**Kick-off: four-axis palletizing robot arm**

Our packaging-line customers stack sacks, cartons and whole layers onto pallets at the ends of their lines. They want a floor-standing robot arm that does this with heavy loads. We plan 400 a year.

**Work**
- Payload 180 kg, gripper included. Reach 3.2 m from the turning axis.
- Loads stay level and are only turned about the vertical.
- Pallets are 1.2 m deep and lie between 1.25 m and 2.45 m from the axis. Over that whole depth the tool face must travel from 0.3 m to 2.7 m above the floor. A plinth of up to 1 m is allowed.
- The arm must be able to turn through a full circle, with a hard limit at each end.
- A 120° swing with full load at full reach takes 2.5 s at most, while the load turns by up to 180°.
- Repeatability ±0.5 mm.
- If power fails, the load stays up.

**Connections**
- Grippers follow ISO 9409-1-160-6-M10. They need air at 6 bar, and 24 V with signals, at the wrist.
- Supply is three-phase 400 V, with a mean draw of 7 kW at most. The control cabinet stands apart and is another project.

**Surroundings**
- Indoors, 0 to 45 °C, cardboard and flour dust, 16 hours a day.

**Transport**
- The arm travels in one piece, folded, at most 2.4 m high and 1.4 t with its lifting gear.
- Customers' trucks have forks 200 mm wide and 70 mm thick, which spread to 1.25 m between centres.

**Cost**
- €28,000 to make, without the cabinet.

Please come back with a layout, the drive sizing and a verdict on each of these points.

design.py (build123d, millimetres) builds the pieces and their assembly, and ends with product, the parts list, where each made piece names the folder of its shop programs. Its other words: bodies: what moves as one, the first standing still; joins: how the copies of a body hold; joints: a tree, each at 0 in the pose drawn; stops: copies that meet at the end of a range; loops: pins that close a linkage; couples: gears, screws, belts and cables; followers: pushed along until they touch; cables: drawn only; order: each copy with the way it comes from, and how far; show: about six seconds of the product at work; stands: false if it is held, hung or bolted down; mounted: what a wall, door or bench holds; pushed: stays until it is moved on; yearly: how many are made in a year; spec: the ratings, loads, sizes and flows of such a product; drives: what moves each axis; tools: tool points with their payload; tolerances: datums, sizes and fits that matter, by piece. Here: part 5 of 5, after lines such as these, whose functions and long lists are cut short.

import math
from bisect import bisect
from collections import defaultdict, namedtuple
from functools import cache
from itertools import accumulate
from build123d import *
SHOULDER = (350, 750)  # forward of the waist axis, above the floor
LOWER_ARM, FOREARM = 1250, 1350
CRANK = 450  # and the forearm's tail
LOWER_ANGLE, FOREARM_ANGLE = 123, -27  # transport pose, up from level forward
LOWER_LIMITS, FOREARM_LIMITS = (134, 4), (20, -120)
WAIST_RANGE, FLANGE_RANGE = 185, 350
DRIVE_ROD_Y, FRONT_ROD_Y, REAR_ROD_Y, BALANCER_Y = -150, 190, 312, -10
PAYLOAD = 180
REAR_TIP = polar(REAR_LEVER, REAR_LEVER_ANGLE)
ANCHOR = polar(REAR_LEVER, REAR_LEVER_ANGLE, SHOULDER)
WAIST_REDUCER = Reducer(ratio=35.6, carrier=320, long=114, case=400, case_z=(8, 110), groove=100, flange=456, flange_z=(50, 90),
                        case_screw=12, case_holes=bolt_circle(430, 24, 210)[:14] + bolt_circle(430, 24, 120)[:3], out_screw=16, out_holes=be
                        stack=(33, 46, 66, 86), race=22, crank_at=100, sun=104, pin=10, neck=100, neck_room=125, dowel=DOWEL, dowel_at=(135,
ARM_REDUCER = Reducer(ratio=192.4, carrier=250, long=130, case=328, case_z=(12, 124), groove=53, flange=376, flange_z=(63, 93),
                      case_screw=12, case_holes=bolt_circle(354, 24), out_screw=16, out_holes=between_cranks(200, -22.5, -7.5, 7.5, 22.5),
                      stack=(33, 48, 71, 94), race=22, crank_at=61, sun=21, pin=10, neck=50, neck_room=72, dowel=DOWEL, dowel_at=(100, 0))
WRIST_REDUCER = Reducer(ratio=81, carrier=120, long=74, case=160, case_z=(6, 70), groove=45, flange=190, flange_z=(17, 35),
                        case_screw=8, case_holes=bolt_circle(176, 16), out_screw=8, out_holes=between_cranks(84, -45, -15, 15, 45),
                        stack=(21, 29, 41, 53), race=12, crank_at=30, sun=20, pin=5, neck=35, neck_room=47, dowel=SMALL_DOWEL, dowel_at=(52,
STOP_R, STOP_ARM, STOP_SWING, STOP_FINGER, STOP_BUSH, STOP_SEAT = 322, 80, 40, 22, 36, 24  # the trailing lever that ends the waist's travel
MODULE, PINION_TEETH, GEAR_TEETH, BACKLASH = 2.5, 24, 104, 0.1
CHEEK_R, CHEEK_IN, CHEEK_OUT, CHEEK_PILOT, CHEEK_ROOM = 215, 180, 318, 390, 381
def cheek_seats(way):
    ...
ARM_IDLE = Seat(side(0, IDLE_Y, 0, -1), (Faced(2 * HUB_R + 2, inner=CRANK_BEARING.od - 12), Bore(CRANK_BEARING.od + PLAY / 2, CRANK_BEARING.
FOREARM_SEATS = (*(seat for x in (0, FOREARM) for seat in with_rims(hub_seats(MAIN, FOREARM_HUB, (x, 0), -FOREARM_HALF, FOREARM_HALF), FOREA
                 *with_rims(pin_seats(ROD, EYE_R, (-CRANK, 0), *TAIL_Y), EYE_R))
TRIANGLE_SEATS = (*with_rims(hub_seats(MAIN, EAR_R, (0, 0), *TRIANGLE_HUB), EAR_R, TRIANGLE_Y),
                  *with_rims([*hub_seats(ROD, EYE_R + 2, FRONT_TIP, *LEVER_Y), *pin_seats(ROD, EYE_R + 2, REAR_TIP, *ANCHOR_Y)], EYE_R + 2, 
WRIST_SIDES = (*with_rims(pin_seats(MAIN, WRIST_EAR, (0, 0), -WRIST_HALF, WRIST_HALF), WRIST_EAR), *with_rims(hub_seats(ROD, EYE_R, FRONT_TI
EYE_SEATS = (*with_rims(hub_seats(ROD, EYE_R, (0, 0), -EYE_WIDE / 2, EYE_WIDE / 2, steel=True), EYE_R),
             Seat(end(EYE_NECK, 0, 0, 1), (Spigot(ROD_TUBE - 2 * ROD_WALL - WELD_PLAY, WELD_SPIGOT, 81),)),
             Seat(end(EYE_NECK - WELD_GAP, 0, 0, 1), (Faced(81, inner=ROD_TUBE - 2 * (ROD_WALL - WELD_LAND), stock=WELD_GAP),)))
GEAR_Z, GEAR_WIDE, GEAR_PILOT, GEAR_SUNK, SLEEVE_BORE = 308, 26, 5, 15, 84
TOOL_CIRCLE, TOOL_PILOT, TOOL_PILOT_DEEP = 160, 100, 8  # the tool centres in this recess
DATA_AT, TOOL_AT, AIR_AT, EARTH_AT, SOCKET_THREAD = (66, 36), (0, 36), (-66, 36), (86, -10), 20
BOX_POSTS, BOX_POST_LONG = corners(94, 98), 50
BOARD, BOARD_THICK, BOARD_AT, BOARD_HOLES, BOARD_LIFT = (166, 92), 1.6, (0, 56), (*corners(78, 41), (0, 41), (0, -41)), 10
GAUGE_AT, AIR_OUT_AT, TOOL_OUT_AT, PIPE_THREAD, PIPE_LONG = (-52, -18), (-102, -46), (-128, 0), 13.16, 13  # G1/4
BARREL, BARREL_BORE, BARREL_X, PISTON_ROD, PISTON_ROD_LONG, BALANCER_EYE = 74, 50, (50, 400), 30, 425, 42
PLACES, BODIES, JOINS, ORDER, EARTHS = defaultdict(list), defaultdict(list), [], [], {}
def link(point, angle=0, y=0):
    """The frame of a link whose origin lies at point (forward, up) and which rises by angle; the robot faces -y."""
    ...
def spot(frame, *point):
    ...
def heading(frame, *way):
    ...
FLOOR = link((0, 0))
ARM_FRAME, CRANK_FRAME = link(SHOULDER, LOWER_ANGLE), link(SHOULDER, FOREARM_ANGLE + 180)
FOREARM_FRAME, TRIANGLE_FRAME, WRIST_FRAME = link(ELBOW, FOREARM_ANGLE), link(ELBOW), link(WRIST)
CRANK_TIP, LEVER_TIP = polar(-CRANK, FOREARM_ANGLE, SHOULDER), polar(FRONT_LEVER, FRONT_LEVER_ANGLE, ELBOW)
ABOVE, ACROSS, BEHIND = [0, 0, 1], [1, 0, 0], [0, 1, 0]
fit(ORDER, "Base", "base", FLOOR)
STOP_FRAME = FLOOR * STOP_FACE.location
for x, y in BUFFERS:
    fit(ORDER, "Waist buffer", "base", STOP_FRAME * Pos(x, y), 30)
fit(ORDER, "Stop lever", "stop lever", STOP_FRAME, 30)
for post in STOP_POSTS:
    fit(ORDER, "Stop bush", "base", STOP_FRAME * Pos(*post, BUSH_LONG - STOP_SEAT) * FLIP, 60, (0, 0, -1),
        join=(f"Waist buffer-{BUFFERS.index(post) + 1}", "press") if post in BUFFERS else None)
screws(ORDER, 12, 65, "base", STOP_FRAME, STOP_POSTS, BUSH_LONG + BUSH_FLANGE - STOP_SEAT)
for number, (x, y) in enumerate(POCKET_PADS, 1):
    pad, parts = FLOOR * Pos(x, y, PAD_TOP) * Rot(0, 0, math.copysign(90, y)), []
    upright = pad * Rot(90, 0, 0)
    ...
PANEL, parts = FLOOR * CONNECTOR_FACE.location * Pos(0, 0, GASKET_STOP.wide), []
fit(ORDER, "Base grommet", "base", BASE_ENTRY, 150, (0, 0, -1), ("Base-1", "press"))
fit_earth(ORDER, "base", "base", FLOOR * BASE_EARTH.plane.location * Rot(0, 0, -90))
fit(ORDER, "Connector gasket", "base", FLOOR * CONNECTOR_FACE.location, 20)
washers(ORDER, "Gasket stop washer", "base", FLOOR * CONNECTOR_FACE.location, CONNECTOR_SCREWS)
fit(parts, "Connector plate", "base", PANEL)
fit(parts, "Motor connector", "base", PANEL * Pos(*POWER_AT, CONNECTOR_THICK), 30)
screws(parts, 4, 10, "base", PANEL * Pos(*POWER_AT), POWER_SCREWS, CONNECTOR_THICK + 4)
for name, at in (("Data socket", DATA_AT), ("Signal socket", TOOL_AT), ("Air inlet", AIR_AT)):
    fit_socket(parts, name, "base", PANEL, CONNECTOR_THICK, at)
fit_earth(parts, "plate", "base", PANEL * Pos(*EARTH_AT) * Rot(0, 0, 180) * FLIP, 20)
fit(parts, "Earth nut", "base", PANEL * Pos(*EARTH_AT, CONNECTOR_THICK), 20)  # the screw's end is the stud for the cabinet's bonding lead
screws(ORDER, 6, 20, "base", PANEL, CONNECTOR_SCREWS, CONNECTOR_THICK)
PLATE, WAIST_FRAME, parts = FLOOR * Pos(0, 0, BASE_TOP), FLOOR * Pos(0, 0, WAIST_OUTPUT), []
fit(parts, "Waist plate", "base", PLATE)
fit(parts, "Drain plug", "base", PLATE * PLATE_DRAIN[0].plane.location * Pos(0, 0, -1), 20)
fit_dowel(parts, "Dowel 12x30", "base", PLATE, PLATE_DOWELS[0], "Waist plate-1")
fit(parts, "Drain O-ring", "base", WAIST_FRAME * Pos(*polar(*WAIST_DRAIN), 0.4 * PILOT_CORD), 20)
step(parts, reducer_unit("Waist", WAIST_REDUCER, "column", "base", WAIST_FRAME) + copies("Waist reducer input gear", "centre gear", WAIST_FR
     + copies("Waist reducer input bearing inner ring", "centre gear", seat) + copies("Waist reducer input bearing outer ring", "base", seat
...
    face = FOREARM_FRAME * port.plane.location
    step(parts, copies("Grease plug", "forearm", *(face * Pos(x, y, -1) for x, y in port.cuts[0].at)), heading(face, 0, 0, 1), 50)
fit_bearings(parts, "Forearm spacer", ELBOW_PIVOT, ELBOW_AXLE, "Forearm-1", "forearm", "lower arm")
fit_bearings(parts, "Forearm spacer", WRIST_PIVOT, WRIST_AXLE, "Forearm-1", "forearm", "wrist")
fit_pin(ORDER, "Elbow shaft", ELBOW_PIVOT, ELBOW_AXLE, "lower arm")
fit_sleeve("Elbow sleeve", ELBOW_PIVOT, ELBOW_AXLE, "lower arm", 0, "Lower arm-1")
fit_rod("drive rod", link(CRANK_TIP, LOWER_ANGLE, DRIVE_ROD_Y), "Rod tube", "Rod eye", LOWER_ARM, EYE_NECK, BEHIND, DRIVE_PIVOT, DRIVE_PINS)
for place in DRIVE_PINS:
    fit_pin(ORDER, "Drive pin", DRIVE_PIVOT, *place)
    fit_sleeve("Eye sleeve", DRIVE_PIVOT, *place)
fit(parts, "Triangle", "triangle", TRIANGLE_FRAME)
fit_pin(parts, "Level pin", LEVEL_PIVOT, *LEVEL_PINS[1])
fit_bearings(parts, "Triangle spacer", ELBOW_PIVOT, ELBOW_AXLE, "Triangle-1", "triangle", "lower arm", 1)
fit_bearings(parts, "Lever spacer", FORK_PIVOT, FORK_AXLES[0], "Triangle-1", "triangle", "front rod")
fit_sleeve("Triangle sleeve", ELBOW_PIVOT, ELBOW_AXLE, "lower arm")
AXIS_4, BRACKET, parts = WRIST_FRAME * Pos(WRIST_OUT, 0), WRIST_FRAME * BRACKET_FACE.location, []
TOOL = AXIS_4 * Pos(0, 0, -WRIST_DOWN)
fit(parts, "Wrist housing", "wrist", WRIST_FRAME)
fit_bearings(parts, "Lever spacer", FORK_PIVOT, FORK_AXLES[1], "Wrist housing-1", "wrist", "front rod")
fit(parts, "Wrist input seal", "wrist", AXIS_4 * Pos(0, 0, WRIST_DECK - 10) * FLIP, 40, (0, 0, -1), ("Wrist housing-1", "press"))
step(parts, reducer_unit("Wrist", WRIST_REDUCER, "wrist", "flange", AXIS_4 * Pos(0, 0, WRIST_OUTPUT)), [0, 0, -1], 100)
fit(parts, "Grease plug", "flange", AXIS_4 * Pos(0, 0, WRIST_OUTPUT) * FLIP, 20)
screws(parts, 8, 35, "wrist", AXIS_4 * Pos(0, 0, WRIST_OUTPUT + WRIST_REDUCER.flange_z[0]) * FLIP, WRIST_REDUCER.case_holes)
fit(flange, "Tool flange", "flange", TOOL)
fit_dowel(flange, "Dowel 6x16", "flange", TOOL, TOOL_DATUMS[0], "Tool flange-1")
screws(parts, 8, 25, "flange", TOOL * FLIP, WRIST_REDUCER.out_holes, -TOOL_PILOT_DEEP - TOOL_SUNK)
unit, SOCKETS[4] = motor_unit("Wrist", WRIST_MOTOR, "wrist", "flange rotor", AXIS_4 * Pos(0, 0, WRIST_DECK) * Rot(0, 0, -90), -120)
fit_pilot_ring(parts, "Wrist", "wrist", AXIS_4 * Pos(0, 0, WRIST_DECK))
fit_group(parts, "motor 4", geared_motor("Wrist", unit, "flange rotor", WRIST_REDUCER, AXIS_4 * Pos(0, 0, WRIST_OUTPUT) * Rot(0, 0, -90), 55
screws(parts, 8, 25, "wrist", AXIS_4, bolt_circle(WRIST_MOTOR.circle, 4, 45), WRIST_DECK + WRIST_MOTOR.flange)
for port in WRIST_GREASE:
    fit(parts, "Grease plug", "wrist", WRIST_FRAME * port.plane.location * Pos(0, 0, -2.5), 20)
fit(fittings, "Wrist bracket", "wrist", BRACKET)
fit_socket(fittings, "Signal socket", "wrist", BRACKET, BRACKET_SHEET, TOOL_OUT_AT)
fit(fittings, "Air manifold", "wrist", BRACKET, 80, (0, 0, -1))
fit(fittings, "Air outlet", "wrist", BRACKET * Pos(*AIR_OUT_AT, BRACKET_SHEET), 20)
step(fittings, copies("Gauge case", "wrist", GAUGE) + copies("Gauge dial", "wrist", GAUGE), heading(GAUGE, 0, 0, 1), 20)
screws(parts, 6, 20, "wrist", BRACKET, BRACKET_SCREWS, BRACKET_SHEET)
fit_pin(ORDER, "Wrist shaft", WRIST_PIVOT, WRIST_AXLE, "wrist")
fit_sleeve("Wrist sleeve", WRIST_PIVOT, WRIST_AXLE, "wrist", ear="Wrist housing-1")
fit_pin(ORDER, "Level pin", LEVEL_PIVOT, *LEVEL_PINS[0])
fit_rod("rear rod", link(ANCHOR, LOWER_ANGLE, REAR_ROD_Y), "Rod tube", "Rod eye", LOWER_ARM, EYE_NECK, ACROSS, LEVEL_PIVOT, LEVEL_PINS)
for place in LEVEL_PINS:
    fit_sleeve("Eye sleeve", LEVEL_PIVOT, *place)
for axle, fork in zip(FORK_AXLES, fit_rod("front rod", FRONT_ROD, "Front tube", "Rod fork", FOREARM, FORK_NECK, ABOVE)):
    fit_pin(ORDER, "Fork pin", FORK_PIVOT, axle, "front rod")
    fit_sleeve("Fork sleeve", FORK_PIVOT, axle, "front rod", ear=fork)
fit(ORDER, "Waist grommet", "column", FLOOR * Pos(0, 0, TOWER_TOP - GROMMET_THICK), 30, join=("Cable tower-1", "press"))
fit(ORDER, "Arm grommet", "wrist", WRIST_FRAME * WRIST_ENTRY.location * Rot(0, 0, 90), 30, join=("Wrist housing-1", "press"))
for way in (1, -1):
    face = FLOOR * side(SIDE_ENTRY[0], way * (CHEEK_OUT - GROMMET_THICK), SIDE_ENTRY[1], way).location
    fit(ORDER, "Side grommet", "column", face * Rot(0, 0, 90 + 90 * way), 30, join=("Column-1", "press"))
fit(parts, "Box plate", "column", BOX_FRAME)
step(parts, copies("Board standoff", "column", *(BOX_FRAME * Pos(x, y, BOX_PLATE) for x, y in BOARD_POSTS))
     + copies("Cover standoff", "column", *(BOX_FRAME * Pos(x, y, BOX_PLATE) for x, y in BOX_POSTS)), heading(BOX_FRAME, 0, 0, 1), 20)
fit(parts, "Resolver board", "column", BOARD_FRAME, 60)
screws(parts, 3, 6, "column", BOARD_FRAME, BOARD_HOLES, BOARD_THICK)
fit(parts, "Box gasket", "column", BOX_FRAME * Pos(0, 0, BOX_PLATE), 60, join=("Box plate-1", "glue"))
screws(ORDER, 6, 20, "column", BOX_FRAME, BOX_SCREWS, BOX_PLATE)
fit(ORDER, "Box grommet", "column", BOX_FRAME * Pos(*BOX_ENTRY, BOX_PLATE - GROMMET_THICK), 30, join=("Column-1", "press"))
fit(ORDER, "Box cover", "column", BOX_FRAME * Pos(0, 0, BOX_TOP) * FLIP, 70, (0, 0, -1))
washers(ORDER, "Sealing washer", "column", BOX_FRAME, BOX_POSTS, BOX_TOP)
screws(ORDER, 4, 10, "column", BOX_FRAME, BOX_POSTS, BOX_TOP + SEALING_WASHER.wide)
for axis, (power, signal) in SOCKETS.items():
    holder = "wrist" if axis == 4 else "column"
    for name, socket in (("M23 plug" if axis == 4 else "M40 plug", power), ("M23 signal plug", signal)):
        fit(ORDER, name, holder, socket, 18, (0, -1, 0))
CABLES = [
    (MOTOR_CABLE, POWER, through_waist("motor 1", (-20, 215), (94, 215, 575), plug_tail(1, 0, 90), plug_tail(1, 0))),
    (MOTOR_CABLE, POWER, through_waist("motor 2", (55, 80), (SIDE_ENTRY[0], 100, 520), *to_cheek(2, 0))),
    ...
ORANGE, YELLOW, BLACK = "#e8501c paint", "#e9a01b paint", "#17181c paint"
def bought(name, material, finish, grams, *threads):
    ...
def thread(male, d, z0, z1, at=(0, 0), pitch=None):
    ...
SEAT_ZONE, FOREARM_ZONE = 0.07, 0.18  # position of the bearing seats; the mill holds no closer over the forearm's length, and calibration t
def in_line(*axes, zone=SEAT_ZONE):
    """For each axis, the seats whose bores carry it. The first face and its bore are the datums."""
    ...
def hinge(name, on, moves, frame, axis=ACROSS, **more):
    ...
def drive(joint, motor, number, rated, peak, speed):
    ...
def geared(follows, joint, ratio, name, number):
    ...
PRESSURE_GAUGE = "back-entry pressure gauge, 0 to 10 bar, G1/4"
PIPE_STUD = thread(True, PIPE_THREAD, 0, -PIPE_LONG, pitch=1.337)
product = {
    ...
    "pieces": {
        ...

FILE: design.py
        "Air manifold": bought("air manifold, two G1/4 ports, hose 10", "aluminium", BLACK, 100, *(thread(False, PIPE_THREAD, 0, -13, at, 1.337) for at in (GAUGE_AT, AIR_OUT_AT))),
        "Gauge case": bought(PRESSURE_GAUGE, "steel", BLACK, 100, PIPE_STUD),
        "Gauge dial": bought(PRESSURE_GAUGE, "aluminium", "white paint", 5),
        "Board standoff": bought("male-female hexagon standoff M3 x 10 + 6", "brass", "brass", 2, thread(True, 3, 0, -6), thread(False, 3, BOARD_LIFT, BOARD_LIFT - 8)),
        "Cover standoff": bought("male-female hexagon standoff M4 x 50 + 6", "brass", "brass", 17, thread(True, 4, 0, -6), thread(False, 4, BOX_POST_LONG, BOX_POST_LONG - 11)),
        "Earth terminal": bought("bare ring terminal 6 mm2, M6", "copper, tinned", "tin", 2.1),
        "Earth nut": {"bought": "ISO4032 M6"},
        "Spring washer": bought("spring washer DIN127 M6", "spring steel", "zinc steel", 0.8),
        "Gasket stop washer": {"bought": "ISO7089 M6"},
        "Sealing washer": {"bought": "NYLON M4"},
        "Rail washer": {"bought": "ISO7089 M16"},  # 300 HV
        # Class 12.9, tightened to torque. All but the earth screws go in with thread lock, which also seals the threads that run through.
        **{name: {"bought": name.replace("Screw", "ISO4762"), "finish": "blackened steel"} for name in PLACES if name.startswith("Screw")},
    },
    "bodies": dict(BODIES),
    "joins": JOINS,
    "joints": [
        hinge("waist", "base", "column", WAIST_FRAME, ABOVE, range=[-WAIST_RANGE, WAIST_RANGE]),
        # Each of these two has its whole range only where the other keeps the arms' angle allowed; after names one such place
        hinge("shoulder", "column", "lower arm", ARM_FRAME, range=[LOWER_ANGLE - a for a in LOWER_LIMITS], after={"elbow": -4}),
        hinge("elbow", "column", "crank", CRANK_FRAME, range=[FOREARM_ANGLE - a for a in FOREARM_LIMITS], after={"shoulder": 83}),
        hinge("flange", "wrist", "flange", TOOL, ABOVE, range=[-FLANGE_RANGE, FLANGE_RANGE]),
        hinge("elbow pivot", "lower arm", "forearm", FOREARM_FRAME),
        hinge("wrist pivot", "forearm", "wrist", WRIST_FRAME),
        hinge("triangle pivot", "lower arm", "triangle", TRIANGLE_FRAME),
        hinge("drive rod pivot", "crank", "drive rod", link(CRANK_TIP, y=DRIVE_ROD_Y)),
        hinge("rear rod pivot", "column", "rear rod", link(ANCHOR, y=REAR_ROD_Y)),
        hinge("front rod pivot", "triangle", "front rod", FRONT_ROD),
        hinge("balancer pivot", "column", "balancer", BARREL_FRAME),
        {"name": "balancer stroke", "type": "slide", "on": "balancer", "moves": "balancer rod", "at": spot(BARREL_FRAME, BARREL_X[1], 0, 0),
         "axis": heading(BARREL_FRAME, 1, 0, 0), "range": [-54, 176]},
        hinge("stop lever", "base", "stop lever", STOP_FRAME, ABOVE, range=[-STOP_SWING, STOP_SWING]),
        hinge("centre gear", "column", "centre gear", FLOOR * Pos(0, 0, GEAR_Z), ABOVE),
        hinge("waist rotor", "column", "waist rotor", PINION, ABOVE),
        hinge("shoulder rotor", "column", "shoulder rotor", link(SHOULDER, y=CHEEK_OUT)),
        hinge("elbow rotor", "column", "elbow rotor", link(SHOULDER, y=-CHEEK_OUT)),
        hinge("flange rotor", "wrist", "flange rotor", AXIS_4, ABOVE),
    ],
    "loops": [
        {"between": ["drive rod", "forearm"], "at": spot(FOREARM_FRAME, -CRANK, DRIVE_ROD_Y, 0), "axis": ACROSS},
        {"between": ["rear rod", "triangle"], "at": spot(TRIANGLE_FRAME, REAR_TIP[0], REAR_ROD_Y, REAR_TIP[1]), "axis": ACROSS},
        {"between": ["front rod", "wrist"], "at": spot(FRONT_ROD, FOREARM, 0, 0), "axis": ACROSS},
        {"between": ["balancer rod", "lower arm"], "at": spot(PISTON_FRAME, 0, 0, 0), "axis": ACROSS},
    ],
    "couples": [
        geared("centre gear", "waist", -WAIST_REDUCER.ratio, "Waist", 1),  # the carrier stands, and the case turns against the input
        {"follows": "waist rotor", "drive": "centre gear", "ratio": -GEAR_TEETH / PINION_TEETH, "between": ["Waist pinion-1", "Centre gear-1"]},
        geared("shoulder rotor", "shoulder", ARM_REDUCER.ratio, "Arm", 1),
        geared("elbow rotor", "elbow", ARM_REDUCER.ratio, "Arm", 2),
        geared("flange rotor", "flange", WRIST_REDUCER.ratio, "Wrist", 1),
    ],
    "followers": [{"joint": "stop lever", "between": ["Stop lever-1", "Stop pin-1"], "pushed": True}],
    # These and the buffers of shoulder and elbow are met only past the controller's ranges.
    "stops": [{"joint": "stop lever", "at": way * STOP_SWING, "between": ["Stop lever-1", f"Waist buffer-{number}"]} for number, way in ((1, 1), (2, -1))],
    # Rated: the motor's torque x ratio x 0.8, or the reducer's rating if less; peak: 2.5 times that at most.
    # The motors hold their rated torque without a pause up to 1750 rpm (2000 on the wrist); the top speeds are for the second or so of a move, and the waist's is its safe limit.
    # Weight and payload ask up to 3350 N m of the elbow, and 4750 of the shoulder before the balancer.
    "drives": [drive("waist", "Main", 1, 3700, 9000, 70), drive("shoulder", "Main", 2, 4400, 11000, 100),
               drive("elbow", "Main", 3, 4400, 11000, 100), drive("flange", "Wrist", 1, 600, 1500, 300)],
    "tools": [{"on": "Tool flange-1", "at": spot(TOOL, 0, 0, 0), "payload_kg": PAYLOAD}],
    "cables": [{"d": d, "finish": finish, "through": way} for d, finish, way in CABLES],
    "order": ORDER,
    "show": [{"move": {"waist": -50, "shoulder": 52, "elbow": 12, "flange": 50}, "seconds": 1.1},
             {"move": {"shoulder": 68, "elbow": 32}, "seconds": 0.6},
             {"move": {"shoulder": 40, "elbow": -25}, "seconds": 0.9},
             {"move": {"waist": 70, "shoulder": 62, "elbow": -30, "flange": -160}, "seconds": 2.5},
             {"move": {"shoulder": 76, "elbow": 2}, "seconds": 0.7},
             {"move": {"shoulder": 55, "elbow": -20}, "seconds": 0.5},
             {"move": {"waist": 0, "shoulder": 0, "elbow": 0, "flange": 0}, "seconds": 1.5}],
    "tolerances": {"Column": in_line([cheek_seats(way)[1] for way in (1, -1)]), "Lower arm": in_line([ARM_IDLE]), "Forearm": in_line(FOREARM_SEATS[:2], FOREARM_SEATS[2:4], zone=FOREARM_ZONE),
                   "Triangle": in_line(TRIANGLE_SEATS[:2], TRIANGLE_SEATS[2:4]), "Wrist housing": in_line(WRIST_SIDES[2:]), "Rod eye": in_line(EYE_SEATS[:2])},
    "stands": False,
    "mounted": ["Base-1"],  # by eight M24 and two pins, which belong to the floor plate
    "spec": {"grams": 1248000,  # 1203 kg, and 45 kg of fork pockets; the watts are an estimate
             "volts": 400, "watts": 7000, "mates": [["Tool flange-1", f"PCD {TOOL_CIRCLE}"]],
             "flows": [{"of": "air", "bar": 6, "in": spot(PANEL, *AIR_AT, 20), "out": spot(BRACKET, *AIR_OUT_AT, 20), "bore": 6}]},
}
